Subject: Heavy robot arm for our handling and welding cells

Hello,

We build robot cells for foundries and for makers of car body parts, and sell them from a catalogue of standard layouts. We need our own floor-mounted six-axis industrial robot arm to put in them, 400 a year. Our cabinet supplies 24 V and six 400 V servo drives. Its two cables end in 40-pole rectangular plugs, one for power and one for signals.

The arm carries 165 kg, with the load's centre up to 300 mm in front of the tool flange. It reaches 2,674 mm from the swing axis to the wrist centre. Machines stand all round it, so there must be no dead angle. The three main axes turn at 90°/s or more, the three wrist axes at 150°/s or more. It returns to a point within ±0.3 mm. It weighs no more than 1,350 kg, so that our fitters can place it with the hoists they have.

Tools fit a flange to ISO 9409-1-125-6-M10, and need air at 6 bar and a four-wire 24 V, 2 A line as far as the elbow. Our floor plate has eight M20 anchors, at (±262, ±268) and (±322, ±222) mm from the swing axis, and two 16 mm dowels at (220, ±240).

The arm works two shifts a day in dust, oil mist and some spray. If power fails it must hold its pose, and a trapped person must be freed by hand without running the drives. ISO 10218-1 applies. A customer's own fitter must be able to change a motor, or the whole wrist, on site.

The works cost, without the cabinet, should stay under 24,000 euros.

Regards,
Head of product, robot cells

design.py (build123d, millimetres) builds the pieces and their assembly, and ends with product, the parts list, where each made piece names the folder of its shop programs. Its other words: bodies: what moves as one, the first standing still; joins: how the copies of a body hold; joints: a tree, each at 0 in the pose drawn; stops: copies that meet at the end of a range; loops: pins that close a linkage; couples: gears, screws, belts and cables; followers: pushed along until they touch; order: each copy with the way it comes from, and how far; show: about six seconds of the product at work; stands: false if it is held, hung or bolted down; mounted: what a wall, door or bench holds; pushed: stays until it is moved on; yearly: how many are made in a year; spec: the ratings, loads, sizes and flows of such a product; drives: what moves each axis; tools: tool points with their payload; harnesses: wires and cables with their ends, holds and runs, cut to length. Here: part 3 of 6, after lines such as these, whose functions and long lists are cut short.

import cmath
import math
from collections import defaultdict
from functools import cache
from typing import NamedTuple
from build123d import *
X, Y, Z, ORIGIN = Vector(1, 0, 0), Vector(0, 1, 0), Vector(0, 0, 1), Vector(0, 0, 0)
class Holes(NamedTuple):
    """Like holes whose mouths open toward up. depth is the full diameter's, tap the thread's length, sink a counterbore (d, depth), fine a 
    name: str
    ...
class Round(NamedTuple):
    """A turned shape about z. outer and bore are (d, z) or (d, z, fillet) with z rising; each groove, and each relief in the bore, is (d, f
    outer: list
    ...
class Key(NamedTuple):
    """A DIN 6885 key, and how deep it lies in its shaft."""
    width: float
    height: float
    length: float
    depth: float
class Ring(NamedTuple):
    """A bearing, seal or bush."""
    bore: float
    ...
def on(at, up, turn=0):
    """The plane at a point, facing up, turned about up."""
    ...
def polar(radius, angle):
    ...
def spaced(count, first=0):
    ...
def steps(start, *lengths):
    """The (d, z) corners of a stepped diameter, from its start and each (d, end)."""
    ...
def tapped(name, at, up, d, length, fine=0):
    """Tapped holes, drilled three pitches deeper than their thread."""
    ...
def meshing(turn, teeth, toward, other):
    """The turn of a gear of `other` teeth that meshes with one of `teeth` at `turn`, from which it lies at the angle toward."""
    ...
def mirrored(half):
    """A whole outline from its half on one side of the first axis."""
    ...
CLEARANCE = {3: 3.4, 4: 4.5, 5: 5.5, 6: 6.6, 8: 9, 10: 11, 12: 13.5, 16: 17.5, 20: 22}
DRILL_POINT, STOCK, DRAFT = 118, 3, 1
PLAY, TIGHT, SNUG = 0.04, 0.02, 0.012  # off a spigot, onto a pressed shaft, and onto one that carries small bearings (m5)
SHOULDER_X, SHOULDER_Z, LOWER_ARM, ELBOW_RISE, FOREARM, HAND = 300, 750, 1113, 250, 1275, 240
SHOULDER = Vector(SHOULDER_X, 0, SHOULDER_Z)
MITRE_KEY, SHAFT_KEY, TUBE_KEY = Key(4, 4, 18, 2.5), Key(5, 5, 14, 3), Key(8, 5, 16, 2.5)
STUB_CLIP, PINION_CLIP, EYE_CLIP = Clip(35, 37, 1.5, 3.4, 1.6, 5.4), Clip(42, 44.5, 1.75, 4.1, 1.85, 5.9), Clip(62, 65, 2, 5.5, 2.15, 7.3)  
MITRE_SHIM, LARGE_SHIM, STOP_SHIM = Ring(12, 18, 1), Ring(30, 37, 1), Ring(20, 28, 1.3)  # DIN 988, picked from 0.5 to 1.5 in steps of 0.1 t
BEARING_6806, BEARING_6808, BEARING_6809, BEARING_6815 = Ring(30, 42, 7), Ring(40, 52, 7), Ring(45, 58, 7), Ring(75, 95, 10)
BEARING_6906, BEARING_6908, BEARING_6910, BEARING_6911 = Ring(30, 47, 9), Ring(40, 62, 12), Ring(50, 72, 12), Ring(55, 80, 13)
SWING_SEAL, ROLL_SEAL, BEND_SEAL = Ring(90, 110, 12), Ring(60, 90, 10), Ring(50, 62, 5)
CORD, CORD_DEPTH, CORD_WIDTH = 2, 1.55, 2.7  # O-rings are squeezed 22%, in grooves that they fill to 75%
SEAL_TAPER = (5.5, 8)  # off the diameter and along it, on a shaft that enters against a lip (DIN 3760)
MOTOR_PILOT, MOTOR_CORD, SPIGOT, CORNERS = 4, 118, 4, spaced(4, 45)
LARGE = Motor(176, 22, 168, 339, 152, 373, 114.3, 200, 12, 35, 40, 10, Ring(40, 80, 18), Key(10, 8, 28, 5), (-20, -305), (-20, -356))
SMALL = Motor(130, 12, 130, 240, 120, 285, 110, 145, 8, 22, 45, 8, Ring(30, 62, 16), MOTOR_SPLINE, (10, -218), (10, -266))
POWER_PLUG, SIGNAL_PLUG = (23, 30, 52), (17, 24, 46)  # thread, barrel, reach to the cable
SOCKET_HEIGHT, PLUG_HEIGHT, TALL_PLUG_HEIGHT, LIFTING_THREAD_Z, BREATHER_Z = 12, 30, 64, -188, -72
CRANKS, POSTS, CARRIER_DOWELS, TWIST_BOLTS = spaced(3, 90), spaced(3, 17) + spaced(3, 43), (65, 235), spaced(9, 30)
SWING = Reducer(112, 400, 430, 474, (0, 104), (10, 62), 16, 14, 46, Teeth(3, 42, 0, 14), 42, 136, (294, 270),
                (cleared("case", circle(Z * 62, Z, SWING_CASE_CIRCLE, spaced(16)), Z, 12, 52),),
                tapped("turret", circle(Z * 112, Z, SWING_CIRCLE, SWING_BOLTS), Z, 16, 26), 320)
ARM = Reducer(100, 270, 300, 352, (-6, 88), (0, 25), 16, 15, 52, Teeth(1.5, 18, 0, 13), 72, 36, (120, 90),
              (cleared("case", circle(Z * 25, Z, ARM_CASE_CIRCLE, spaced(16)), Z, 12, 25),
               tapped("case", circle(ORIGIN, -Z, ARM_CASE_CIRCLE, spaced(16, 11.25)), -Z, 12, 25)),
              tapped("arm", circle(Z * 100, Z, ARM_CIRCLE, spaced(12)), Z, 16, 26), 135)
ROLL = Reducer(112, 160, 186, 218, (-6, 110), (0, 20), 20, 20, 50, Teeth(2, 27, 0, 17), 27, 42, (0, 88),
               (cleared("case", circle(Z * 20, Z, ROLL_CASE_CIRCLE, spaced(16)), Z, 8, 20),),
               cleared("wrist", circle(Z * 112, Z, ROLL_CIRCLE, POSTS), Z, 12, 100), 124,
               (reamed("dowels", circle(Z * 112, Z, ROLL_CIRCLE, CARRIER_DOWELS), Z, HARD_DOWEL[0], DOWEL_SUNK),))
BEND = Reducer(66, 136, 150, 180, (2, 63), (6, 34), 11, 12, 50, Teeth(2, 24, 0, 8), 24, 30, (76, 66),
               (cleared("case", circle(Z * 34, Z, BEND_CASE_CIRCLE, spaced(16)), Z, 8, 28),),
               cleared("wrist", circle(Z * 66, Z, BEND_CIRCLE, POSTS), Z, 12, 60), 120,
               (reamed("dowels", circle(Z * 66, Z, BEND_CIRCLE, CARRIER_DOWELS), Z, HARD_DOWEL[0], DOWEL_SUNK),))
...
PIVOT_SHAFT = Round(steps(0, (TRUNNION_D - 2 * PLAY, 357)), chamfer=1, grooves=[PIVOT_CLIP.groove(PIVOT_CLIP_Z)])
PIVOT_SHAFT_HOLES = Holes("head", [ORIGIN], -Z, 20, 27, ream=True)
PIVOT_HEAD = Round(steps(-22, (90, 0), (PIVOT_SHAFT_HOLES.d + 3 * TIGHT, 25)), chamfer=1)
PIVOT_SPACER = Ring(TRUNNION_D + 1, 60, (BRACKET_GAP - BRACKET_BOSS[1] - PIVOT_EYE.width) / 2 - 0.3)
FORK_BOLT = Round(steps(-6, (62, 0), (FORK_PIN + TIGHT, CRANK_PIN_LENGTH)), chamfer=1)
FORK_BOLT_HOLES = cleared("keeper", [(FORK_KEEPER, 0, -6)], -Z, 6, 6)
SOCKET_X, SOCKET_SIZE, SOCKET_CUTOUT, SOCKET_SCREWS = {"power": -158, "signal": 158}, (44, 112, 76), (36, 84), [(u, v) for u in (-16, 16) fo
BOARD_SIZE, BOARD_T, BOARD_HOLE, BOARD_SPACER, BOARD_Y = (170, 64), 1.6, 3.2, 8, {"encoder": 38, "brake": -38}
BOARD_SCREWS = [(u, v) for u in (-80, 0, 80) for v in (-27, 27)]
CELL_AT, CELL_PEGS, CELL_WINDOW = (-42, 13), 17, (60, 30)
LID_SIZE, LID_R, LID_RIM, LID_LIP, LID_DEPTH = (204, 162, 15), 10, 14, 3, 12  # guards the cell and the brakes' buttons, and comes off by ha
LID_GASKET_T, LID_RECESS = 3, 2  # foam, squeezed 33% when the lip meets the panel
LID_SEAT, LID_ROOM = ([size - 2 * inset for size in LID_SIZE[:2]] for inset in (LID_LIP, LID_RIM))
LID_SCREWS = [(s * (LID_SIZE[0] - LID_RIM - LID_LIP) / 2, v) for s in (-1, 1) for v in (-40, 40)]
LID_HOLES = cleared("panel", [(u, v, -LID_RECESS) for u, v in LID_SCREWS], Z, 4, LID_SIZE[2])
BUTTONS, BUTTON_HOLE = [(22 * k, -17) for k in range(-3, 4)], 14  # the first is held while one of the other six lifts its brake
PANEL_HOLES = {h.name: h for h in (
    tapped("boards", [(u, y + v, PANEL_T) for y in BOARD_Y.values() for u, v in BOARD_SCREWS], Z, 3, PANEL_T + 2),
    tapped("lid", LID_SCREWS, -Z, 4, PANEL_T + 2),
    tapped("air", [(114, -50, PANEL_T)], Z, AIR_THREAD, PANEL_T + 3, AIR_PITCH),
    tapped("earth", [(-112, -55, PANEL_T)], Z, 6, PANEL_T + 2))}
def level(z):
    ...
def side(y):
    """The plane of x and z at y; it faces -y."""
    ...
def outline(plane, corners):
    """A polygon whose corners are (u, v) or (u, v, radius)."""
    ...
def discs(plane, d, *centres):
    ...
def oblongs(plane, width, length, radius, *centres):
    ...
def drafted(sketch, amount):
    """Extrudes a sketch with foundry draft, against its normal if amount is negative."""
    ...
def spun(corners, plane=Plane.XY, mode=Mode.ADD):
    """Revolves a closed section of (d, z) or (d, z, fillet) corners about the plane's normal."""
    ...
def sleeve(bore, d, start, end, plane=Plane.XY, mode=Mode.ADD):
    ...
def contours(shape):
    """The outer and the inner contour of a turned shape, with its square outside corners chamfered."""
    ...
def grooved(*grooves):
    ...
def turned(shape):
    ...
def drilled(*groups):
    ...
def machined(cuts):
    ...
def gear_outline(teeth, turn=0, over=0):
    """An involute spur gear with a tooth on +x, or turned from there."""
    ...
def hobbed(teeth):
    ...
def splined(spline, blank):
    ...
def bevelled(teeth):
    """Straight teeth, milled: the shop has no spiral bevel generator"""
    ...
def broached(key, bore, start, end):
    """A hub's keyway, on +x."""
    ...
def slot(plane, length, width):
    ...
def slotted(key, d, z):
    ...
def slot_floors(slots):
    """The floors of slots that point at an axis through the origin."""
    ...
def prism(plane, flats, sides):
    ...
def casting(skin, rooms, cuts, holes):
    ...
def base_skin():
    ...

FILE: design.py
@cache
def base_rooms():
    roof = BASE_TOP - BASE_WALL - 4
    with BuildPart() as rooms:
        extrude(outline(level(-10), BASE_ROOM), roof + 10)
        extrude(outline(level(-10), NOSE_ROOM), NOSE_TOP - BASE_WALL + 10)
        spun([(0, -10), (BASE_DRUM - 36, -10), (BASE_DRUM - 36, roof, 10), (0, roof)])
        bosses = [(sum(SIDE_POCKETS[1][:2]) / 2, s * BASE_SIDE) for s in (-1, 1)]
        extrude(oblongs(level(POCKET_BOSS[2]), *POCKET_BOSS[:2], 10, *bosses), roof, mode=Mode.SUBTRACT)
        extrude(oblongs(level(BOSS_ROOM[2]), *BOSS_ROOM[:2], 10, *((x, y - math.copysign(POCKET_BOSS[1] / 2, y)) for x, y in bosses)), roof - BOSS_ROOM[2])
        extrude(outline(level(SOCKET_ROOM_Z[0]), SOCKET_ROOM), SOCKET_ROOM_Z[1] - SOCKET_ROOM_Z[0])
        extrude(oblongs(level(CARRIER_BOSS[1]), CARRIER_BOSS[0], CARRIER_WIDTH + 8, 4, (CARRIER_X + CARRIER_BOSS[0] / 2, 0)), 50, mode=Mode.SUBTRACT)
        extrude(outline(STOP_AT.offset(-STOP_WALL), STOP_BOSS), STOP_T + 3 * STOP_WALL, mode=Mode.SUBTRACT)
        extrude(outline(STOP_AT.offset(-STOP_PLAY), STOP_POCKET), STOP_T + 2 * STOP_PLAY)
        sleeve(0, SWING_SEAL.bore - 2 * STOCK, roof - 1, SWING_SEAT)
        extrude(oblongs(on((BASE_REAR, 0, PANEL_Z), -X), PANEL_SIZE[0] + 20, PANEL_SIZE[1] + 20, 5), 25)
        for start, end, deep in SIDE_POCKETS:
            for s in (-1, 1):
                mouth = on(((start + end) / 2, s * (SIDE_PANEL[2] - deep), sum(SIDE_POCKET_Z) / 2), Y * s)
                extrude(oblongs(mouth, end - start, SIDE_POCKET_Z[1] - SIDE_POCKET_Z[0], 4), deep + 10)
    return rooms.part


def make_base():
    return casting(base_skin(), base_rooms(), BASE_CUTS, BASE_HOLES)


def table_ribs():
    start = SWING.carrier / 2 - 8
    with BuildPart() as ribs:
        for angle, reach in TABLE_RIBS:
            drafted(oblongs(on(Z * TABLE_BOTTOM, Z, angle), reach - start, RIB_T, 6, ((start + reach) / 2, 0)), SKIRT_BOTTOM - TABLE_BOTTOM)
        spun(RIB_SIDE, mode=Mode.INTERSECT)
    return ribs.part

@cache
def turret_skin():
    axis = on(SHOULDER, Y)
    with BuildPart() as skin:
        # skirt, hub and gear room
        spun([(0, TABLE_BOTTOM + 9), (SKIRT_D - 1, TABLE_BOTTOM + 9), (SKIRT_D, TABLE_BOTTOM), (SKIRT_D - 4, SKIRT_BOTTOM, 10), (SKIRT_D - 38, SKIRT_BOTTOM),
              (SKIRT_D - 42, TABLE_BOTTOM - 2, 10), (SWING.carrier + 14, TABLE_BOTTOM - 2, 10), (SWING.carrier + 8, TURRET_SEAT - STOCK),
              (SWING.spigot[0] - 6, TURRET_SEAT - STOCK), (SWING.spigot[0] - 10, TABLE_BOTTOM - 1, 4), (0, TABLE_BOTTOM - 1)])
        drafted(discs(level(TABLE_BOTTOM + 9), SKIRT_D - 1), TABLE_TOP - TABLE_BOTTOM - 9)
        drafted(outline(level(TABLE_BOTTOM), TABLE_PLAN), TABLE_TOP - TABLE_BOTTOM)
        drafted(outline(level(APRON_BOTTOM), APRON_PLAN), TABLE_TOP - APRON_BOTTOM)
        add(table_ribs())
        drafted(oblongs(level(TABLE_BOTTOM), *PINION_BOSS, (0, SWING_MOTOR_Y - 22)), RIB_SIDE[1][1] - TABLE_BOTTOM)
        angle, reach, wide, high = SKIRT_LUG
        extrude(oblongs(on(Z * SKIRT_BOTTOM, Z, angle), 50, wide, 4, (reach - 25, 0)), high)
        for turn, boss in ((angle, LUG_BOSS), (CAM_ANGLE, CAM_BOSS)):
            drafted(oblongs(on(Z * TABLE_BOTTOM, Z, turn), *boss, (CAM_RADIUS, 0)), SKIRT_BOTTOM - TABLE_BOTTOM)
        drafted(oblongs(level(TABLE_BOTTOM), *EDGE_TAB, *((x, EDGE_TAB_Y + EDGE_TAB[1] / 2) for x in EDGE_TABS)), TABLE_TOP - TABLE_BOTTOM)
        for y in APRON_RIB_Y:
            extrude(outline(side(y), APRON_RIB_SIDE), GUSSET_T / 2, both=True)
        # pads for the swing motor, the balancer's brackets and the harness
        drafted(oblongs(level(TABLE_TOP), LARGE.square + 2, LARGE.square + 2, 14, (0, SWING_MOTOR_Y)), SWING_MOTOR_Z + STOCK - TABLE_TOP)
        drafted(oblongs(level(TABLE_TOP), *BRACKET_FOOT[:2], 8, *((BRACKET_FOOT_X, y) for y in BRACKET_Y)), PAD_TOP + STOCK - TABLE_TOP)
        for (x, y, z), way, size in TURRET_CLAMPS:
            drafted(oblongs(Plane((x, y, TABLE_TOP), way, Z), CLAMP_WIDTH + 4, size.length + 4, 6), z - TABLE_TOP)
        # shoulder wall and drum, parted at y = 0
        drafted(outline(side(0), WALL_SIDE), -DRUM_NEAR)
        drafted(outline(side(0), WALL_SIDE), -WALL_FAR)
        spun([(0, DRUM_NEAR), (DRUM_D - 2, DRUM_NEAR), (DRUM_D, 0), (DRUM_D - 3, 0), (DRUM_D - 6, DRUM_FAR, 3), (0, DRUM_FAR)], axis)
        spun([(0, DRUM_NEAR - 1), (RECESS_D + 2, DRUM_NEAR - 1), (RECESS_D - 2, RECESS_Y, 5), (BOSS_D + 2, RECESS_Y, 4),
              (BOSS_D, SHOULDER_MOTOR_Y - STOCK), (0, SHOULDER_MOTOR_Y - STOCK)], axis, Mode.SUBTRACT)
        spun([(0, SHOULDER_SEAT_Y + STOCK), (ARM.flange + 2, SHOULDER_SEAT_Y + STOCK), (ARM.flange + 6, RECESS_Y + DRUM_WEB, 6), (DRUM_BORE, RECESS_Y + DRUM_WEB, 8),
              (DRUM_BORE + 16, DRUM_FAR + 1), (0, DRUM_FAR + 1)], axis, Mode.SUBTRACT)
        for gap in (DRUM_SEAM, DRUM_NOTCH):
            sector(*gap, SHOULDER, Mode.SUBTRACT)
        for pocket in WALL_POCKETS:
            extrude(outline(side(WALL_FAR + 1), pocket), 115, taper=2, mode=Mode.SUBTRACT)
        extrude(outline(side(WEB_Y[1]), WEB_SIDE), WEB_Y[1] - WEB_Y[0])
        for x in GUSSET_X:
            extrude(outline(Plane.YZ.offset(x), GUSSET_SIDE), GUSSET_T / 2, both=True)
        for stop, (near, far) in zip(STOP_SIDES, STOP_Y):
            extrude(outline(on(SHOULDER + Y * far, -Y), stop), far - near)
        extrude(outline(side(0), CLAMP_POST_SIDE), TRUNK_CLAMP.length / 2 + 2, both=True)
        # the guard under the arm's hub
        drafted(outline(side(GUARD_Y[0]), GUARD_SIDE), GUARD_Y[0] - GUARD_Y[1])
        extrude(outline(side(GUARD_Y[1] + 1), GUARD_POCKET), 70, taper=2, mode=Mode.SUBTRACT)
    return skin.part


def input_room(plane, d):
    """The cored way of a large motor's input gear, from the motor's face to the reducer."""
    spun([(0, -15), (66, -15), (66, 24), (d - 16, 24, 8), (d, INPUT_START + 15), (0, INPUT_START + 15)], plane)


@cache
def turret_rooms():
    with BuildPart() as rooms:
        input_room(on(SHOULDER + Y * SHOULDER_MOTOR_Y, Y), 264)
        spun([(0, TURRET_SEAT + 20), (96, TURRET_SEAT + 20), (96, TABLE_TOP - 5), (106, TABLE_TOP), (0, TABLE_TOP)])
        sleeve(0, tip(SWING_PINION) + 9, TURRET_SEAT + 10, SWING_MOTOR_Z + 20, on(Y * SWING_MOTOR_Y, Z))
    return rooms.part


def make_turret():
    return casting(turret_skin(), turret_rooms(), TURRET_CUTS, TURRET_HOLES)


@cache
def bracket_skin():
    with BuildPart() as skin:
        for s in (-1, 1):
            drafted(outline(side(0), BRACKET_SIDE), s * BRACKET_T / 2)
        fillet([e for face in skin.faces().filter_by(Axis.Y) for e in face.edges() if e.center().Z > -BRACKET_DROP + 20], 6)
        extrude(-outline(side(0), BRACKET_POCKET).face(), BRACKET_T, taper=-5, mode=Mode.SUBTRACT)
        extrude(outline(side(0), BRACKET_WINDOW), BRACKET_T, taper=-3, mode=Mode.SUBTRACT)
        for s in (-1, 1):
            drafted(discs(side(0), BRACKET_BOSS[0]), s * (BRACKET_BOSS[1] / 2 + STOCK))
            foot = (BRACKET_FOOT_X - PIVOT_X, (BRACKET_FOOT[2] - STOCK) / 2 - BRACKET_DROP)
            drafted(oblongs(side(0), BRACKET_FOOT[0], BRACKET_FOOT[2] + STOCK, 3, foot), s * BRACKET_FOOT[1] / 2)
    return skin.part


@cache
def bracket_rooms():
    with BuildPart() as rooms:
        for s in (-1, 1):
            drafted(discs(side(0), TRUNNION_D - 2 * STOCK), s * BRACKET_BOSS[1])
    return rooms.part


def make_balancer_bracket():
    return casting(bracket_skin(), bracket_rooms(), BRACKET_CUTS + BRACKET_LEDGES, BRACKET_HOLES)


def sector(angles, radii, ys, corner, centre=ORIGIN, mode=Mode.ADD):
    """Part of a ring about an axis along y."""
    start = Plane(centre, X.rotate(Axis.Y, -angles[1]), Z.rotate(Axis.Y, -angles[1]))
    revolve(oblongs(start, radii[1] - radii[0], ys[1] - ys[0], corner, (sum(radii) / 2, sum(ys) / 2)), Axis(centre, Y), angles[1] - angles[0], mode=mode)


@cache
def arm_skin():
    parting = side(ARM_OUTER)
    with BuildPart() as skin:
        drafted(slot(Plane((0, ARM_OUTER, LOWER_ARM / 2), Z, -Y), LOWER_ARM + ARM_WIDTH, ARM_WIDTH), ARM_OUTER - HUB_Y)
        extrude(outline(Plane.YZ, [*ARM_INNER, (0, ARM_INNER[-1][1]), (0, ARM_INNER[0][1])]), ARM_WIDTH, both=True, mode=Mode.SUBTRACT)
        extrude(outline(side(ARM_RELIEF_Y), ARM_RELIEF), 30, taper=-3, mode=Mode.SUBTRACT)
        drafted(discs(parting, HUB_D), ARM_OUTER - HUB_Y + STOCK)
        spun([(0, HUB_BAND[0][1]), *HUB_BAND, (0, ARM_OUTER)], on(ORIGIN, Y))
        drafted(discs(parting, ARM_WIDTH + 2, (0, LOWER_ARM)), ARM_OUTER - HEAD_Y + STOCK)
        drafted(outline(parting, NECK_SWELL), ARM_OUTER - ARM_INNER[-1][0])
        # the lug that meets the turret's buffers, the lug on the neck, the horn on the head, and the balancer's fork
        sector(LUG_ANGLES, LUG_RADII, LUG_Y, 3)
        drafted(oblongs(side(ARM_INNER[-1][0] + 1), *NECK_LUG[2:4], 5, NECK_LUG[:2]), ARM_INNER[-1][0] + 1 - NECK_LUG[4])
        for corners, y in zip((HORN_NOSE, HORN_SIDE), HORN_Y):
            extrude(outline(on((0, HORN_Y[2], LOWER_ARM), -Y, HORN_ANGLE), corners), HORN_Y[2] - y)
        for y in (BALANCER_Y - FORK_GAP / 2, BALANCER_Y + FORK_GAP / 2 + FORK_T):
            extrude(outline(side(y), mirrored([(-105, 60), (-CRANK - FORK_R, FORK_R - 6, FORK_R - 4)])), FORK_T)
    return skin.part


@cache
def arm_rooms():
    inner, outer = [(y + ARM_WALL, *rest) for y, *rest in ARM_INNER[1:3]], ARM_OUTER - ARM_WALL
    with BuildPart() as rooms:
        extrude(outline(Plane.YZ, [(inner[0][0], 0), *inner, (inner[1][0], LOWER_ARM), (outer, LOWER_ARM), (outer, 0)]), ARM_ROOM_WIDTH / 2, both=True)
        with BuildSketch(side(ARM_OUTER)) as plan:
            Rectangle(ARM_ROOM_WIDTH, LOWER_ARM, align=(Align.CENTER, Align.MIN))
            for z, d in ((0, HUB_D), (LOWER_ARM, ARM_WIDTH)):
                with Locations((0, z)):
                    Circle(d / 2, mode=Mode.SUBTRACT)
            fillet(plan.vertices(), ARM_ROOM_R)
        extrude(plan.sketch, ARM_OUTER, mode=Mode.INTERSECT)
        fillet(rooms.edges().filter_by(Axis.X, reverse=True).filter_by(Axis.Y, reverse=True), 10)
        with BuildSketch(side(ARM_RELIEF_Y + ARM_WALL)) as backing:
            offset(outline(Plane.XY, ARM_RELIEF), ARM_WALL)
        extrude(backing.sketch, 30, mode=Mode.SUBTRACT)
        extrude(oblongs(side(ARM_INNER[-1][0]), *NECK_BACKING[:2], 15, (NECK_LUG[0], NECK_BACKING_Z)), -NECK_BACKING[2], mode=Mode.SUBTRACT)
        extrude(-oblongs(side(ARM_INNER[0][0]), *LUG_BACKING, LUG_BACKING_AT).face(), LUG_BACKING_T, taper=LUG_BACKING_SLOPE, mode=Mode.SUBTRACT)
        for z, length in ARM_WINDOWS:
            extrude(oblongs(side(ARM_OUTER + 20), ARM_WINDOW_WIDTH, length, 48, (0, z)), 25 + ARM_WALL)
        for z, y in HUBS:
            floor = y + HUB_WALL
            spun([(0, floor - 4), (136, floor - 4), (146, floor + 2), (HUB_ROOM, floor + 2, 2), (HUB_ROOM, ARM_OUTER + 20), (0, ARM_OUTER + 20)], on(Z * z, Y))
        spun([(0, HUB_Y + 40), (HUB_D - 34, HUB_Y + 40, 12), (HUB_D - 28, ARM_OUTER - 28, 10), (0, ARM_OUTER - 28)], on(ORIGIN, Y))
        sector(*LUG_POCKET, 8)
    return rooms.part


def make_lower_arm():
    return casting(arm_skin(), arm_rooms(), [*ARM_CUTS, FORK_BORE], ARM_HOLES)


@cache
def elbow_skin():
    with BuildPart() as skin:
        drafted(outline(side(0), ELBOW_SIDE), -ELBOW_NEAR)
        drafted(outline(side(0), ELBOW_SIDE), -ELBOW_FAR)
        spun(BARREL, WHEEL_AXIS)
        extrude(discs(WHEEL_AXIS.offset(BARREL_REAR - STOCK), TWIST_BOSS, MOTOR_SPOTS["twist"]), 10)
        extrude(oblongs(DOG_AT.offset(STOCK), DOG_DEPTH + 22, DOG_FOOT[0] + 2, 6, (-10, 0)), -10)
        spun([(0, ELBOW_MOTOR_Y - STOCK), (240, ELBOW_MOTOR_Y - STOCK), (244, DISC_Y, 5), (DISC_D, DISC_Y, 2), (DISC_D, DISC_Y + 14), (DISC_D - 8, DISC_Y + 18),
              (DISC_D - 8, DISC_Y + 26), (DISC_D, DISC_Y + 30), (DISC_D, ELBOW_SEAT_Y + STOCK), (0, ELBOW_SEAT_Y + STOCK)], on(ORIGIN, Y))
        extrude(oblongs(on(SERVICE_AT + X * STOCK, -X), SERVICE_SIZE[0] + 2, SERVICE_SIZE[1] + 2, 6), 12)
    return skin.part


@cache
def elbow_rooms():
    rear, front, (start, end), stock = BARREL_REAR - 20, BARREL_FRONT + 20, WALL_SPAN, 2 * STOCK
    with BuildPart() as rooms:
        extrude(outline(side(ELBOW_FAR - 16), ELBOW_ROOM), ELBOW_FAR - ELBOW_NEAR - 16 - 24)
        sleeve(0, BARREL_D + 2, BARREL_REAR, BARREL_FRONT, WHEEL_AXIS, Mode.SUBTRACT)
        extrude(discs(WHEEL_AXIS, TWIST_BOSS + 4, MOTOR_SPOTS["twist"]), start + 8, mode=Mode.SUBTRACT)
        extrude(oblongs(DOG_AT, DOG_DEPTH + 12, DOG_FOOT[0] + 6, 12, (-4, 0)), -50, mode=Mode.SUBTRACT)
        sleeve(0, DISC_D + 4, DISC_Y - 2, ELBOW_FAR, on(ORIGIN, Y), Mode.SUBTRACT)
        sleeve(0, ARM.body - 2 * STOCK, DISC_Y + 22, ELBOW_SEAT_Y + 15, on(ORIGIN, Y))
        extrude(oblongs(on(SERVICE_AT + X * 20, -X), *SERVICE_WINDOW, 12), 45)
        input_room(on(Y * ELBOW_MOTOR_Y, Y), 204)
        spun([(0, rear), *steps(rear, (WHEEL_ROOM, start), (BEARING_6815.d - stock, start + 8), (BEARING_6911.d - stock, end), (WHEEL_ROOM, front)), (0, front)], WHEEL_AXIS)
        for axis, at in MOTOR_SPOTS.items():
            extrude(discs(WHEEL_AXIS.offset(rear), PINION_ROOMS[axis], at), start - rear)
            extrude(discs(WHEEL_AXIS.offset(front), 56, at), start + 18 - front)
    return rooms.part


def make_elbow_housing():
    return casting(elbow_skin(), elbow_rooms(), ELBOW_CUTS, ELBOW_HOLES)


@cache
def forearm_skin():
    with BuildPart() as skin:
        spun([(0, FOREARM_SIDE[0][1]), *FOREARM_SIDE, (0, FOREARM_SIDE[-1][1])])
        for z in BOSS_X:
            drafted(discs(on((0, TUBE_D / 2 - 4, z), Y), FOREARM_BOSS[0]), FOREARM_BOSS[1] + 4)
    return skin.part


@cache
def forearm_rooms():
    with BuildPart() as rooms:
        spun([(0, FOREARM_ROOM[0][1]), *FOREARM_ROOM, (0, FOREARM_ROOM[-1][1])])
    return rooms.part


def make_forearm():
    with BuildPart() as forearm:
        add(casting(forearm_skin(), forearm_rooms(), [*FOREARM_CUTS, ROOT_FACE], FOREARM_HOLES))
        chamfer(forearm.faces().sort_by(Axis.Z)[0].outer_wire().edges(), ROOT_LEAD)
    return forearm.part


@cache
def wrist_skin():
    flats = mirrored([(HEAD_FAR - 1, NECK_FLATS / 2 - 1), (0, NECK_FLATS / 2), (-NECK_D, NECK_FLATS / 2 - 3)])
    with BuildPart() as skin:
        spun([(0, COLLAR_END - 5), (NECK_D, COLLAR_END - 5), (NECK_D, -78), (NECK_D - 12, -58), (NECK_D - 12, -30), (0, -30)], on(ORIGIN, X))
        extrude(outline(Plane.YZ, flats), 2 * NECK_X, mode=Mode.INTERSECT)
        spun([(0, NECK_X - STOCK), (COLLAR_D, NECK_X - STOCK), (COLLAR_D, COLLAR_END - 3, 2), (0, COLLAR_END + 1)], on(ORIGIN, X))
        spun([(0, HEAD_NEAR - STOCK), (HEAD_D - 2, HEAD_NEAR - STOCK), (HEAD_D, 0), *BELL, (0, BELL[-1][1])], on(ORIGIN, Y))
    return skin.part


@cache
def wrist_rooms():
    with BuildPart() as rooms:
        spun([(0, HEAD_NEAR - 20), *steps(HEAD_NEAR - 20, (CARTRIDGE_D - 6, -37), (BEND.spigot[0] + 2, 22), (BEND.spigot[0] - 5, HEAD_FAR + 20)), (0, HEAD_FAR + 20)], on(ORIGIN, Y))
        spun([(0, NECK_X - 25), *steps(NECK_X - 25, (NECK_BORES[0] - 2 * STOCK, -37), (69, -3)), (0, -3)], on(ORIGIN, X))
    return rooms.part


def make_wrist_housing():
    with BuildPart() as housing:
        add(casting(wrist_skin(), wrist_rooms(), WRIST_CUTS, WRIST_HOLES))
        for slots in (ROLL_SLOTS, BEND_SLOTS):
            for floor in slot_floors(slots):
                extrude(floor, slots.depth, mode=Mode.SUBTRACT)
    return housing.part


def cheek_outline(y, inset=0):
    return oblongs(side(y), CHEEK_SIZE[0] - 2 * inset, CHEEK_SIZE[1] - 2 * inset, CHEEK_R - inset, (CHEEK_X, 0))


@cache
def tilt_skin():
    with BuildPart() as skin:
        extrude(slot(on((SECOND_SHAFT_X + 20, RING_SPAN[0] + 5, 0), -Y), 2 * BRIDGE_R + 40, 2 * BRIDGE_R), RING_SPAN[0] - CHEEK_INNER + 10)
        spun([(0, BELL[0][1] - 4), (BELL[0][0], BELL[0][1] - 4), (BELL[1][0] + 7, BELL[1][1] - 2), (BELL[1][0] + 7, RING_SPAN[0]), (0, RING_SPAN[0])], on(ORIGIN, Y), Mode.SUBTRACT)
        spun([(0, NOSE_SPAN[0]), (NOSE_D, NOSE_SPAN[0], 4), (NOSE_D - 2, NOSE_SPAN[1] + STOCK), (0, NOSE_SPAN[1] + STOCK)], on(ORIGIN, X))
        split(bisect_by=side(CHEEK_OUTER), keep=Keep.BOTTOM)
        extrude(cheek_outline(CHEEK_INNER), CHEEK_INNER - RIM_Y + STOCK)
        spun([(0, RING_SPAN[0]), (RING_D, RING_SPAN[0], 4), (RING_D - 1, RING_SPAN[1], 4), (SIDE_D, RING_SPAN[1] + 2), (SIDE_D, SIDE_Y + STOCK), (0, SIDE_Y + STOCK)], on(ORIGIN, Y))
        extrude(outline(side(SIDE_Y + STOCK), mirrored([(0, SIDE_D / 2 - 2), (SIDE_FRONT, SIDE_D / 2 - 2, 8)])), SIDE_Y + STOCK - RING_SPAN[0])
    return skin.part


@cache
def tilt_rooms():
    stock = 2 * STOCK
    with BuildPart() as rooms:
        spun([(0, 36), *steps(36, (BEND.body - stock, RING_SPAN[1] + STOCK), (BEND.flange - 4, SIDE_Y + 20)), (0, SIDE_Y + 20)], on(ORIGIN, Y))
        sleeve(0, SUPPORT_D - stock, RIM_Y - 20, CHEEK_INNER + 5, on(ORIGIN, Y))
        spun([(0, RIM_Y - 20), *steps(RIM_Y - 20, (CARTRIDGE_D - stock, -33), (CARTRIDGE_D + 3, 2), (32, 8)), (0, 8)], on(X * SECOND_SHAFT_X, Y))
        spun([(0, 110), *steps(110, (52, TWIST_X + 1), (TWIST.body - stock, TWIST_X + 25), (TWIST.flange - 4, NOSE_SPAN[1] + 20)), (0, NOSE_SPAN[1] + 20)], on(ORIGIN, X))
    return rooms.part


def make_tilt_body():
    with BuildPart() as body:
        add(casting(tilt_skin(), tilt_rooms(), TILT_CUTS, TILT_HOLES))
        rebate = cheek_outline(CHEEK_OUTER, -2).face().cut(cheek_outline(CHEEK_OUTER, GEAR_COVER_WALL + PLAY).face())
        extrude(rebate, CHEEK_OUTER - GEAR_COVER_Y, dir=-Y, mode=Mode.SUBTRACT)
        groove = cheek_outline(GEAR_COVER_CORD_Y).face().cut(cheek_outline(GEAR_COVER_CORD_Y, GEAR_COVER_WALL + CORD_DEPTH).face())
        extrude(groove, CORD_WIDTH, dir=-Y, mode=Mode.SUBTRACT)
    return body.part


# ---------------------------------------------------------------- gears

def spur_gear(blank, teeth, drive=None):
    """A turned blank with hobbed teeth and a broached keyway or spline."""
    with BuildPart() as gear:
        turned(blank)
        hobbed(teeth)
        if isinstance(drive, Key):
            broached(drive, min(d for d, _ in blank.bore), blank.outer[0][1], blank.outer[-1][1])
        elif drive:
            splined(drive, blank)
    return gear.part


def make_centre_gear():
    with BuildPart() as gear:
        turned(CENTRE_BLANK)
        drilled(CENTRE_GEAR_HOLES)
        hobbed(CENTRE_GEAR)
    return gear.part


def make_swing_pinion():
    return spur_gear(SWING_PINION_BLANK, SWING_PINION, LARGE.drive)

def make_input_gear():
    with BuildPart() as gear:
        add(spur_gear(INPUT_BLANK, INPUT_TEETH))
        broached(LARGE.drive, LARGE.shaft, PINION_START, CHIP_ROOM[1] + 1)
    return gear.part


def make_roll_pinion():
    return spur_gear(PINION_BLANKS["roll"], PINION_TEETH["roll"], SMALL.drive)


def make_bend_pinion():
    return spur_gear(PINION_BLANKS["bend"], PINION_TEETH["bend"], SMALL.drive)


def make_twist_pinion():
    return spur_gear(PINION_BLANKS["twist"], PINION_TEETH["twist"], SMALL.drive)


def splined_wheel(axis):
    return spur_gear(WHEEL_BLANKS[axis], WHEEL_TEETH[axis], SPLINES[axis])


def make_roll_wheel():
    return splined_wheel("roll")


def make_bend_wheel():
    return splined_wheel("bend")


def make_twist_wheel():
    return splined_wheel("twist")


def make_train_gear():
    return spur_gear(TRAIN_BLANK, TRAIN_GEAR, SHAFT_KEY)


def make_idler_gear():
    return spur_gear(IDLER_BLANK, IDLER_GEAR)


def large_mitre(blank, spline):
    with BuildPart() as gear:
        turned(blank)
        bevelled(LARGE_MITRE)
        splined(spline, blank)
    return gear.part


def make_bend_spindle():
    return large_mitre(BEND_SPINDLE, SPLINES["bend"])


def make_large_mitre_gear():
    return large_mitre(LARGE_MITRE_BLANK, BEND_INPUT_SPLINE)


def make_small_mitre_gear():
    with BuildPart() as gear:
        turned(SMALL_MITRE_BLANK)
        bevelled(SMALL_MITRE)
        broached(MITRE_KEY, MITRE_SEAT, SMALL_MITRE.start, SMALL_MITRE.end)
    return gear.part


# ---------------------------------------------------------------- shafts and other round pieces

def round_piece(shape, *holes):
    with BuildPart() as piece:
        turned(shape)
        if holes:
            drilled(*holes)
    return piece.part


def plain_ring(ring, play=0):
    with BuildPart() as piece:
        sleeve(ring.bore + play, ring.d, 0, ring.width)
    return piece.part


def drive_shaft(shape, keys=(), splines=(), necks=(), holes=()):
    """A rod or tube with its keyways, each given as (key, d, z), its splines and their necks."""
    outer, bore = contours(shape)[0], shape.bore[0][0] if shape.bore else 0
    with BuildPart() as shaft:
        spun([(bore, outer[0][1]), *outer, (bore, outer[-1][1])])
        grooved(*shape.grooves)
        for key in keys:
            slotted(*key)
        for d, start, end, ball in necks:
            revolve(slot(Plane(((d + ball) / 2, 0, (start + end) / 2), Z, Y), end - start + ball, ball), Axis.Z, mode=Mode.SUBTRACT)
        for spline in splines:
            hobbed(spline)
        for group in holes:
            drilled(group)
    return shaft.part


def make_roll_shaft():
    return drive_shaft(ROLL_SHAFT, ROLL_KEYS, [SPLINES["roll"]], [NECKS["roll"]])


def make_bend_shaft():
    return drive_shaft(BEND_SHAFT, splines=BEND_SPLINES, necks=BEND_NECKS)


def make_twist_shaft():
    return drive_shaft(TWIST_SHAFT, splines=[SPLINES["twist"]], necks=[NECKS["twist"]], holes=ROD_HOLES)


def make_cross_shaft():
    return drive_shaft(CROSS_SHAFT, CROSS_KEYS, holes=[MITRE_THREAD])


def make_twist_stub():
    return drive_shaft(TWIST_STUB, [MITRE_KEYWAY], holes=[MITRE_THREAD, STUB_PIN])


def make_guard_pipe():
    return plain_ring(GUARD_PIPE)


def make_cable_tube():
    return round_piece(CABLE_TUBE, CABLE_TUBE_HOLES)


def make_large_end_washer():
    return round_piece(LARGE_WASHER)


def make_small_end_washer():
    return round_piece(SMALL_WASHER)


def make_mitre_washer():
    return round_piece(MITRE_WASHER, MITRE_WASHER_HOLE)


def make_hub_cover():
    return round_piece(HUB_LID, HUB_LID_HOLES)


def make_neck_sleeve():
    return round_piece(NECK_SLEEVE, *NECK_SLEEVE_HOLES)


def make_wrist_trunnion():
    return round_piece(TRUNNION, TRUNNION_HOLES)


def make_support_sleeve():
    with BuildPart() as support:
        add(round_piece(SUPPORT, *SUPPORT_HOLES))
        extrude(outline(level(SUPPORT_END), mirrored([(x, SUPPORT_FLANGE[0]) for x in (SUPPORT_FLAT, SUPPORT_FLANGE[0])])), -SUPPORT_FLANGE[1] - 0.5, mode=Mode.SUBTRACT)
    return support.part


def make_bearing_sleeve():
    return round_piece(SLEEVE, SLEEVE_HOLES)


def make_idler_pin():
    return round_piece(IDLER_PIN)


def make_bend_cover():
    return round_piece(BEND_COVER, BEND_COVER_HOLES, BEND_COVER_PORTS)


def make_tool_flange():
    with BuildPart() as flange:
        turned(TOOL_FLANGE)
        drilled(*TOOL_FLANGE_HOLES, TOOL_FLANGE_ZERO)
        for floor in slot_floors(TWIST_SLOTS):
            extrude(floor, TWIST_SLOTS.depth, mode=Mode.SUBTRACT)
    return flange.part


def make_flange_cap():
    return round_piece(FLANGE_CAP)


# ---------------------------------------------------------------- balancer

def make_balancer_cylinder():
    with BuildPart() as barrel:
        turned(Round(steps(CAN_SPAN[0], (CAN_D, CAN_SPAN[1])), chamfer=3))
        extrude(discs(Plane.XZ, PIVOT_EYE.d), PIVOT_EYE.width / 2, both=True)
        extrude(oblongs(Plane.XY, 80, PIVOT_EYE.width, 4), CAN_SPAN[0])
        extrude(discs(Plane.XZ, PIVOT_EYE.bore), PIVOT_EYE.width, both=True, mode=Mode.SUBTRACT)
        extrude(discs(on(Z * 110, -X), 40), CAN_D / 2 + 25)
        extrude(prism(on(Z * 160, -X), 17, 6), CAN_D / 2 + 20)
        spun([(0, BORE_SPAN[0]), *steps(BORE_SPAN[0], (CAN_BORE, BORE_SPAN[1]), (PULL_ROD_D + 0.1, CAN_SPAN[1])), (0, CAN_SPAN[1])], mode=Mode.SUBTRACT)
    return barrel.part


def make_balancer_rod():
    return round_piece(Round(steps(PISTON_SPAN[0], (CAN_BORE - 0.1, PISTON_SPAN[1]), (PULL_ROD_D, PULL_ROD_STUD[0]), (24, PULL_ROD_STUD[1])), chamfer=1))


def eye_outline():
    with BuildSketch() as sketch:
        Circle(EYE.d / 2)
        Rectangle(*EYE_SHANK, align=(Align.MAX, Align.CENTER))
        fillet(sketch.vertices().group_by(Axis.X)[1], 30)
        fillet(sketch.vertices().group_by(Axis.X)[0], 1)
    return sketch.sketch


def make_rod_eye():
    with BuildPart() as eye:
        extrude(eye_outline(), EYE.width)
        machined(EYE_CUTS)
        sleeve(0, *EYE_CLIP.groove(EYE_CLIP_Z), mode=Mode.SUBTRACT)
        drilled(*EYE_HOLES)
    return eye.part


def make_eye_spacer():
    return round_piece(EYE_SPACER)


def make_pivot_shaft():
    return round_piece(PIVOT_SHAFT, PIVOT_SHAFT_HOLES)


def make_pivot_head():
    return round_piece(PIVOT_HEAD)


def make_pivot_spacer():
    return plain_ring(PIVOT_SPACER)


def make_crank_pin():
    return round_piece(FORK_BOLT, FORK_BOLT_HOLES)


# ---------------------------------------------------------------- milled pieces

def make_motor_plate():
    with BuildPart() as plate:
        extrude(outline(Plane.XY, PLATE_OUTLINE), PLATE_T)
        machined(PLATE_CUTS)
        for bore in (on(MOTOR_SPOTS[axis], Z) for axis in LONG_PINIONS):
            sleeve(0, *PINION_CLIP.groove(PINION_CLIP_Z), bore, Mode.SUBTRACT)
            chamfer(plate.faces().sort_by(Axis.Z)[-1].edges().sort_by_distance(bore.origin)[0], PLATE_LEAD)
        drilled(*PLATE_HOLES.values())
    return plate.part


def make_gear_cover():
    with BuildPart() as cover:
        extrude(oblongs(Plane.XY, *CHEEK_SIZE, CHEEK_R), CHEEK_OUTER - GEAR_COVER_Y)
        fillet(cover.edges().group_by(Axis.Z)[-1], GEAR_COVER_R)
        inside = [size - 2 * GEAR_COVER_WALL for size in CHEEK_SIZE]
        extrude(oblongs(Plane.XY, *inside, CHEEK_R - GEAR_COVER_WALL), GEAR_COVER_DEPTH, mode=Mode.SUBTRACT)
        chamfer(cover.faces().sort_by(Axis.Z)[0].inner_wires()[0].edges(), GEAR_COVER_LEAD)
        drilled(*GEAR_COVER_HOLES)
    return cover.part


def make_user_box():
    width, length, height = USER_BOX
    with BuildPart() as box:
        extrude(oblongs(Plane.XY, width, length, 3), height)
        extrude(outline(level(height), mirrored([(x, USER_LEDGE[0] / 2) for x in (-width / 2, width / 2)])), USER_LEDGE[1])
        extrude(oblongs(Plane.XY, *USER_ROOM[:2], 10), USER_ROOM[2], mode=Mode.SUBTRACT)
        drilled(*USER_BOX_HOLES)
    return box.part


def make_panel_lid():
    with BuildPart() as lid:
        extrude(oblongs(Plane.XY, *LID_SIZE[:2], LID_R + LID_LIP), -LID_SIZE[2])
        extrude(oblongs(Plane.XY, *LID_SEAT, LID_R), -LID_RECESS, mode=Mode.SUBTRACT)
        extrude(oblongs(Plane.XY, *LID_ROOM, LID_R), -LID_DEPTH, mode=Mode.SUBTRACT)
        drilled(LID_HOLES)
    return lid.part


def make_switch_bar():
    with BuildPart() as bar:
        extrude(oblongs(Plane.XY, *SWITCH_BAR[:2], 3), SWITCH_BAR[2])
        drilled(*SWITCH_BAR_HOLES)
    return bar.part


def make_stop_pin():
    with BuildPart() as pin:
        extrude(outline(Plane.XY, STOP_OUTLINE), STOP_T)
        drilled(STOP_HOLE)
    return pin.part


def dog_outline(x):
    return outline(Plane(X * x, Z, X), DOG_OUTLINE)


def make_elbow_dog():
    """Its nose reaches in over the reducer's screws."""
    with BuildPart() as dog:
        extrude(dog_outline(DOG_NOSE), DOG_DEPTH / 2 - DOG_NOSE)
        extrude(outline(Plane.XY, mirrored([(x, DOG_FOOT[0]) for x in (DOG_NOSE, -DOG_DEPTH / 2)])), DOG_CHIN, mode=Mode.SUBTRACT)
        drilled(*DOG_HOLES)
    return dog.part


def make_dog_buffer():
    with BuildPart() as block:
        Box(*DOG_BUFFER, align=(Align.CENTER, Align.CENTER, Align.MIN))
    return block.part


def make_zone_cam():
    with BuildPart() as cam:
        extrude(outline(Plane.XY, CAM_PLAN), -CAM_HEIGHT)
        drilled(CAM_HOLES)
    return cam.part


# ---------------------------------------------------------------- sheet pieces and boards

def pierced(d, *centres):
    """Round holes through a flat piece."""
    extrude(discs(level(-1), d, *centres), 10, mode=Mode.SUBTRACT)


def make_connector_panel():
    with BuildPart() as panel:
        extrude(oblongs(Plane.XY, *PANEL_SIZE, PANEL_R), PANEL_T)
        extrude(oblongs(Plane.XY, *SOCKET_CUTOUT, 3, *((x, 0) for x in SOCKET_X.values())), PANEL_T, mode=Mode.SUBTRACT)
        pierced(CLEARANCE[6], *PANEL_SCREWS)
        pierced(CLEARANCE[5], *((x + u, v) for x in SOCKET_X.values() for u, v in SOCKET_SCREWS))
        pierced(BUTTON_HOLE, *((u, BOARD_Y["brake"] + v) for u, v in BUTTONS))
        extrude(oblongs(Plane.XY, *CELL_WINDOW, 5, (CELL_AT[0], BOARD_Y["encoder"] + CELL_AT[1])), PANEL_T, mode=Mode.SUBTRACT)
        drilled(*PANEL_HOLES.values())
    return panel.part


def make_panel_gasket():
    with BuildPart() as gasket:
        extrude(oblongs(Plane.XY, *PANEL_SIZE, PANEL_R), GASKET_T)
        extrude(oblongs(Plane.XY, *(size - 2 * GASKET_WIDTH for size in PANEL_SIZE), PANEL_R), GASKET_T, mode=Mode.SUBTRACT)
        pierced(GASKET_HOLE, *PANEL_SCREWS)
    return gasket.part


def make_lid_gasket():
    with BuildPart() as gasket:
        extrude(oblongs(Plane.XY, *LID_SEAT, LID_R), LID_GASKET_T)
        extrude(oblongs(Plane.XY, *LID_ROOM, LID_R), LID_GASKET_T, mode=Mode.SUBTRACT)
        pierced(CLEARANCE[4], *LID_SCREWS)
    return gasket.part


def make_bend_gasket():
    with BuildPart() as gasket:
        add(plain_ring(BEND_GASKET))
        pierced(CLEARANCE[4], *BEND_GASKET_HOLES)
    return gasket.part


def make_neck_shim():
    with BuildPart() as shim:
        add(plain_ring(NECK_SHIM))
        pierced(CLEARANCE[4], *(polar(NECK_CIRCLE / 2, a) for a in spaced(6)))
    return shim.part


def make_harness_carrier():
    (bottom, under, top), far, outside = CARRIER_Z, -AXIS_CLAMP_X, CARRIER_R + CARRIER_T
    section = [(far, bottom), (far, under + CARRIER_T, outside), (CARRIER_X, under + CARRIER_T, CARRIER_R), (CARRIER_X, top),
               (CARRIER_X - CARRIER_T, top), (CARRIER_X - CARRIER_T, under, outside), (far - CARRIER_T, under, CARRIER_R), (far - CARRIER_T, bottom)]
    with BuildPart() as carrier:
        extrude(outline(side(0), section), CARRIER_WIDTH / 2, both=True)
        drilled(*CARRIER_HOLES)
    return carrier.part


def make_service_plate():
    x, y = USER_BOX_AT
    with BuildPart() as plate:
        extrude(oblongs(Plane.XY, *SERVICE_SIZE, 6), SERVICE_T)
        pierced(CLEARANCE[6], *SERVICE_SCREWS)
        pierced(CLEARANCE[4], *((x + u, y + v) for u, v in USER_BOX_SCREWS))
        extrude(oblongs(Plane.XY, *USER_ROOM[:2], 10, USER_BOX_AT), SERVICE_T, mode=Mode.SUBTRACT)
        drilled(AIR_OUTLET)
    return plate.part


def make_cable_cover():
    half, top = ARM_WIDTH / 2, COVER_SPACER + COVER_T
    section = [(0.5, half), (top, half, COVER_R + COVER_T), (top, -half, COVER_R + COVER_T), (0.5, -half), (0.5, COVER_T - half),
               (COVER_SPACER, COVER_T - half, COVER_R), (COVER_SPACER, half - COVER_T, COVER_R), (0.5, half - COVER_T)]
    with BuildPart() as cover:
        extrude(outline(Plane(Z * COVER_SPAN[0], Y, Z), section), COVER_SPAN[1] - COVER_SPAN[0])
        extrude(discs(side(top), CLEARANCE[6], *COVER_SCREWS), COVER_T, mode=Mode.SUBTRACT)
        for notch, z in zip(COVER_NOTCHES, COVER_SPAN):
            extrude(oblongs(side(top), *notch, (0, z)), COVER_T, mode=Mode.SUBTRACT)
    return cover.part


def make_hose_bracket():
    rear, inner = BARREL_REAR - HOSE_PLATE_T, RAIL_Y + HOSE_PLATE_T
    (x, y), outside = RAIL_END, HOSE_PLATE_R + HOSE_PLATE_T
    section = [(BARREL_REAR, RAIL_Y, outside), (BARREL_REAR, HOSE_PLATE_Y), (rear, HOSE_PLATE_Y), (rear, inner, HOSE_PLATE_R),
               (x, inner, outside), (x, y), (x + HOSE_PLATE_T, y), (x + HOSE_PLATE_T, RAIL_Y, HOSE_PLATE_R)]
    with BuildPart() as bracket:
        extrude(outline(level(HOSE_PLATE_Z[0]), section), HOSE_PLATE_Z[1] - HOSE_PLATE_Z[0])
        drilled(HOSE_PLATE_HOLES, *HOSE_CLAMP_HOLES)
    return bracket.part


def circuit_board(*pegs):
    with BuildPart() as board:
        Box(*BOARD_SIZE, BOARD_T, align=(Align.CENTER, Align.CENTER, Align.MIN))
        pierced(BOARD_HOLE, *BOARD_SCREWS, *pegs)
    return board.part


def make_encoder_board():
    return circuit_board(*((CELL_AT[0] + s * CELL_PEGS / 2, CELL_AT[1]) for s in (-1, 1)))


def make_brake_board():
    return circuit_board()


# ---------------------------------------------------------------- bought: cycloidal reducers

def main_ring(unit):
    """The sizes of a reducer's two angular-contact bearings."""
    return Ring(unit.carrier - 2 * round(0.045 * unit.carrier + 2), unit.carrier + 2, unit.plate - 3)


def output_ring(unit):
    return Ring(unit.carrier, (unit.carrier + unit.body) / 2 + 1, 7)


def pin_sizes(unit):
    """The radius of the ring of pins, and that of a pin."""
    radius = (main_ring(unit).bore + unit.carrier) / 4
    return radius, round(0.028 * radius, 1)


def post_size(unit):
    return round(0.37 * unit.crank_radius)


def crank_spots(unit, angles=CRANKS):
    return [polar(unit.crank_radius, a) for a in angles]

def cord_groove(d, z, way):
    """A face groove for an O-ring of inside diameter d, sunk from z along way."""
    sleeve(d - PLAY, d + 2 * CORD_WIDTH, *sorted((z, z + way * CORD_DEPTH)), mode=Mode.SUBTRACT)


def case_face(unit):
    """The face of a reducer's flange that lies on its link, and the way from it into the flange."""
    return (unit.flange_span[1], -1) if unit is BEND else (unit.flange_span[0], 1)


def reducer_case(unit):
    (start, end), (flange_start, flange_end), seal = unit.case_span, unit.flange_span, output_ring(unit)
    rear, _, _, front = unit.levels
    radius, pin = pin_sizes(unit)
    with BuildPart() as case:
        turned(Round(steps(start, (unit.body - PLAY, flange_start), (unit.flange, flange_end), (unit.body - PLAY, end)),
                     steps(start, (unit.carrier + 2, rear + unit.plate), (2 * radius, front), (unit.carrier + 2, end - seal.width), (seal.d, end)), 0.8))
        extrude(discs(level(rear + unit.plate + 1), 2 * pin, *(polar(radius, a) for a in spaced(unit.pins))), 2 * unit.disc + 1)
        drilled(*unit.case_holes)
        cord_groove(unit.body, *case_face(unit))
    return case.part


def reducer_carrier(unit, rings=()):
    """rings are what seals or carries the input, each with its z."""
    rear, _, _, front = unit.levels
    bearing, bore, crank = main_ring(unit), unit.journal + (8 if len(rings) > 1 else 0.1), round(0.3 * unit.crank_radius)
    outer = steps(front, (bearing.bore - PLAY, front + bearing.width + 0.05), (unit.carrier, unit.length), *[(unit.spigot[0] - PLAY, unit.length + SPIGOT)] * bool(unit.spigot[0]))
    floor = max([front + unit.plate, *(z + ring.width for ring, z in rings)])
    with BuildPart() as carrier:
        turned(Round(steps(rear, (unit.carrier, rear + 2.95), (bearing.bore - PLAY, rear + unit.plate)), steps(rear, (bore, rear + unit.plate))))
        turned(Round(outer, steps(front, (bore, floor), (unit.spigot[1], outer[-1][1])), 0.4))
        for ring, z in rings:
            sleeve(0, ring.d, z, floor if z > front else z + ring.width + END_PLAY, mode=Mode.SUBTRACT)
        extrude(discs(level(rear + unit.plate), post_size(unit), *crank_spots(unit, POSTS)), front - rear - unit.plate)
        extrude(discs(Plane.XY, crank + 0.06, *crank_spots(unit)), front + 6.1, mode=Mode.SUBTRACT)
        drilled(unit.carrier_holes, *unit.dowels)
        cord_groove(unit.cord, unit.length, -1)
    return carrier.part


def reducer_crank(unit):
    """A crankshaft with its planet wheel and two opposed eccentrics."""
    _, first, second, front = unit.levels
    with BuildPart() as crank:
        extrude(gear_outline(unit.sun._replace(count=unit.planet)), unit.sun.end)
        extrude(discs(Plane.XY, round(0.3 * unit.crank_radius)), front + 6)
        for z, throw in ((first, unit.throw), (second, -unit.throw)):
            extrude(discs(level(z), round(0.42 * unit.crank_radius), (throw, 0)), unit.disc)
    return crank.part


def reducer_disc(unit):
    """A cycloid disc with one lobe less than the ring has pins."""
    radius, pin = pin_sizes(unit)
    rim = []
    for angle in spaced(8 * (unit.pins - 1)):
        slow, fast = cmath.rect(1, math.radians(angle)), cmath.rect(1, math.radians(angle * unit.pins))
        normal = radius * slow - unit.throw * unit.pins * fast
        point = radius * slow - unit.throw * fast - (pin + 0.1) * normal / abs(normal)
        rim.append((point.real, point.imag))
    rim.append(rim[0])
    with BuildPart() as disc:
        extrude(Face(Wire([Edge.make_three_point_arc(*rim[k:k + 3]) for k in range(0, len(rim) - 1, 2)])), unit.disc, dir=Z)
        for d, centres in ((unit.journal + 2 * unit.throw + 5, []), (round(0.42 * unit.crank_radius) + 0.06, crank_spots(unit)),
                           (post_size(unit) + 2 * unit.throw + 0.3, crank_spots(unit, POSTS))):
            extrude(discs(Plane.XY, d, *centres), unit.disc, mode=Mode.SUBTRACT)
    return disc.part


def sun_turn(unit):
    return meshing(0, unit.planet, CRANKS[0] + 180, unit.sun.count)


def sun_shaft(unit, end, turn=0):
    """A reducer's input: sun, journal, and the collar that keeps it between the carrier's plates."""
    rear, _, _, front = unit.levels
    extrude(gear_outline(unit.sun, sun_turn(unit) - turn), unit.sun.end + 0.5)
    journal = unit.journal + TIGHT
    spun([(0, rear - 0.5), *steps(rear - 0.5, (journal, rear + unit.plate + 0.1), (unit.journal + 3, front - 0.1), (journal, end)), (0, end)])


def make_swing_input():
    with BuildPart() as shaft:
        sun_shaft(SWING, CENTRE_GEAR_Z - SWING_Z)
        sleeve(0, CENTRE_GEAR_BORE - PLAY, CENTRE_GEAR_Z - SWING_Z, CENTRE_GEAR_Z - SWING_Z + 8)
        Hole(SWING_SEAL.bore / 2 + 2)
        drilled(SWING_INPUT_HOLES)
    return shaft.part


def make_roll_input():
    with BuildPart() as shaft:
        sun_shaft(ROLL, ROLL.length - 12)
        turned(Round([(ROLL_SEAL.bore - SEAL_TAPER[0], -52), *steps(SEAL_TAPER[1] - 52, (ROLL_SEAL.bore, -2), (46, 1))], steps(-52, (ROLL_TUBE[0] - TIGHT, -9), (BEND_TUBE[0], 1))))
        Hole(BEND_TUBE[0] / 2 + 1.5)
        broached(TUBE_KEY, ROLL_TUBE[0], -52, -9)
    return shaft.part


def make_bend_input():
    (rear, start), (_, end) = INPUT_RINGS["Bend"].values()
    with BuildPart() as shaft:
        turned(Round(steps(BEND.sun.end, (34, start), (BEND.journal, start + rear.width), (34, end), (BEND.journal, BEND_INPUT_SPLINE.start)), chamfer=LEAD_IN))
        extrude(gear_outline(BEND.sun, sun_turn(BEND) + BEND_TURN), BEND.sun.end)
        extrude(gear_outline(BEND_INPUT_SPLINE), BEND_INPUT_SPLINE.end - BEND_INPUT_SPLINE.start)
        drilled(BEND_INPUT_THREAD)
    return shaft.part


def make_twist_input():
    with BuildPart() as shaft:
        turned(Round(steps(TWIST_APEX + ROD_END, (MITRE_SEAT, TWIST_APEX + MITRE_SHOULDER), (MITRE_SHIM.d, 1)), chamfer=LEAD_IN))
        sun_shaft(TWIST, TWIST.length - 8, TWIST_INPUT_TURN)
        slotted(MITRE_KEY, MITRE_SEAT, TWIST_APEX + MITRE_KEYWAY[2])
        drilled(TWIST_INPUT_THREAD)
    return shaft.part


# ---------------------------------------------------------------- bought: servo motors

def motor_levels(motor):
    """Where the front bearing, the stator, the rear bearing and the brake start, from the rear."""
    width = motor.bearing.width
    brake = -motor.body + 4
    rear = brake + round(0.16 * motor.body) + 3
    return -10 - width, rear + width + 6, rear, brake


def socket_planes(motor):
    """Where the power and the signal socket stand."""
    return [on((flats / 2, y, z), X) for flats, (y, z) in ((motor.flats, motor.power_at), (motor.cap_flats, motor.signal_at))]


def lifting_threads(motor):
    return [Holes("lifting eye", [up * (motor.flats / 2) + Z * LIFTING_THREAD_Z], up, 8, 10, 9.5) for up in (X, -Y)]


def motor_frame(motor):
    front, stator, rear, _ = motor_levels(motor)
    shaft, outer, width = motor.bearing
    room = motor.flats - 22
    with BuildPart() as frame:
        extrude(oblongs(Plane.XY, motor.square, motor.square, 10), -motor.flange)
        extrude(prism(Plane.XY, motor.flats - 0.4, 8), -motor.body)
        turned(Round(steps(-1, (motor.pilot - PLAY, MOTOR_PILOT))))
        spun([(0, -motor.body), *steps(-motor.body, (room, rear - 3), (outer - 8, rear), (outer, rear + width), (outer - 8, stator - 3), (room, front - 3), (outer - 8, front),
                                       (outer, front + width), (shaft + 3, MOTOR_PILOT - 7), (shaft + 15, MOTOR_PILOT)), (0, MOTOR_PILOT)], mode=Mode.SUBTRACT)
        extrude(discs(Plane.XY, CLEARANCE[motor.screw], *(polar(motor.circle / 2, a) for a in CORNERS)), -motor.flange, mode=Mode.SUBTRACT)
        sleeve(0, POWER_PLUG[0], -1, SOCKET_HEIGHT, socket_planes(motor)[0])
        cord_groove(MOTOR_CORD, 0, -1)
        if motor == LARGE:
            drilled(*lifting_threads(motor))
        else:
            # the angled breather on its pad
            pad = on((motor.flats / 2 - 1, 0, BREATHER_Z), X)
            extrude(oblongs(pad, 34, 34, 4), 7)
            extrude(discs(pad, 16), 34)
            extrude(discs(on((motor.flats / 2 + 24, 9, BREATHER_Z), -Y), 13), 32)
    return frame.part


def motor_cap(motor):
    with BuildPart() as cap:
        extrude(prism(level(-motor.length), motor.cap_flats, 8), motor.length - motor.body)
        chamfer(cap.edges().group_by(Axis.Z)[0], 1.5)
        sleeve(0, motor.flats - 26, 4 - motor.length, -motor.body, mode=Mode.SUBTRACT)
        sleeve(0, SIGNAL_PLUG[0], -1, SOCKET_HEIGHT, socket_planes(motor)[1])
    return cap.part


def motor_stator(motor):
    """The laminated stack with its end windings."""
    front, start, _, _ = motor_levels(motor)
    d, bore, end = motor.flats - 22, round(0.55 * motor.flats), front - 6
    with BuildPart() as stator:
        turned(Round(steps(start, (d - 10, start + 22), (d, end - 22), (d - 10, end)), steps(start, (bore + 8, start + 22), (bore, end - 22), (bore + 8, end)), 2))
    return stator.part


def end_thread(motor):
    return tapped("end screw", [Z * motor.shaft_length], Z, motor.end_screw, 20)


def key_z(motor):
    return motor.shaft_length - 3 - motor.drive.length / 2


def motor_rotor(motor):
    """The shaft with its magnets and brake disc."""
    front, stator, rear, brake = motor_levels(motor)
    shaft = motor.bearing.bore - TIGHT
    with BuildPart() as rotor:
        turned(Round(steps(brake - 20, (12, brake), (shaft, rear - 16), (round(0.62 * motor.flats), rear - 11), (shaft, rear + motor.bearing.width + 0.05), (shaft + 7, stator + 22),
                           (round(0.55 * motor.flats) - 2, front - 28), (shaft + 7, front - 0.05), (shaft, PINION_START), (motor.shaft - TIGHT, motor.shaft_length))))
        if isinstance(motor.drive, Key):
            slotted(motor.drive, motor.shaft, key_z(motor))
        else:
            grooved((tip(motor.drive), motor.drive.start, motor.drive.end))
            hobbed(motor.drive)
        drilled(end_thread(motor))
    return rotor.part


def motor_brake(motor):
    """The magnet, armature and plate of the spring-applied brake, drawn released."""
    _, _, rear, start = motor_levels(motor)
    bore = motor.bearing.bore + 8
    with BuildPart() as brake:
        turned(Round(steps(start, (motor.flats - 22, rear - 3)), steps(start, (bore, rear - 16.2), (round(0.62 * motor.flats) + 3, rear - 10.8), (bore, rear - 3))))
    return brake.part


def make_encoder():
    return round_piece(Round(steps(-26, (58, -4), (72, 0)), steps(-26, (12.5, 0)), 1))


def angled_plug(thread, barrel, reach, height=PLUG_HEIGHT):
    """A round plug screwed onto a socket at the origin; its cable leaves along +x."""
    with BuildPart() as plug:
        turned(Round(steps(1, (barrel + 1, 13), (barrel - 4, height)), chamfer=1))
        spun([(0, -barrel / 2), (barrel, -barrel / 2, 6), (barrel, reach - 20), (barrel - 6, reach - 18), (barrel - 6, reach, 2), (0, reach)], on(Z * height, X))
        sleeve(0, thread, 0, SOCKET_HEIGHT, mode=Mode.SUBTRACT)
    return plug.part


# ---------------------------------------------------------------- bought: bearings, seals and small parts

def ball_track(ring, play=0, mode=Mode.ADD):
    revolve(discs(Plane.XZ, 0.3 * (ring.d - ring.bore) + play, ((ring.d + ring.bore) / 4, ring.width / 2)), Axis.Z, mode=mode)


def inner_ring(ring, balls=True):
    """A ball bearing's inner ring, with its balls as one track or with their groove."""
    with BuildPart() as inner:
        turned(Round(steps(0, (0.7 * ring.bore + 0.3 * ring.d, ring.width)), steps(0, (ring.bore, ring.width)), 0.4))
        ball_track(ring, *(() if balls else (0.05, Mode.SUBTRACT)))
    return inner.part


def ball_cage(ring):
    with BuildPart() as cage:
        ball_track(ring)
    return cage.part
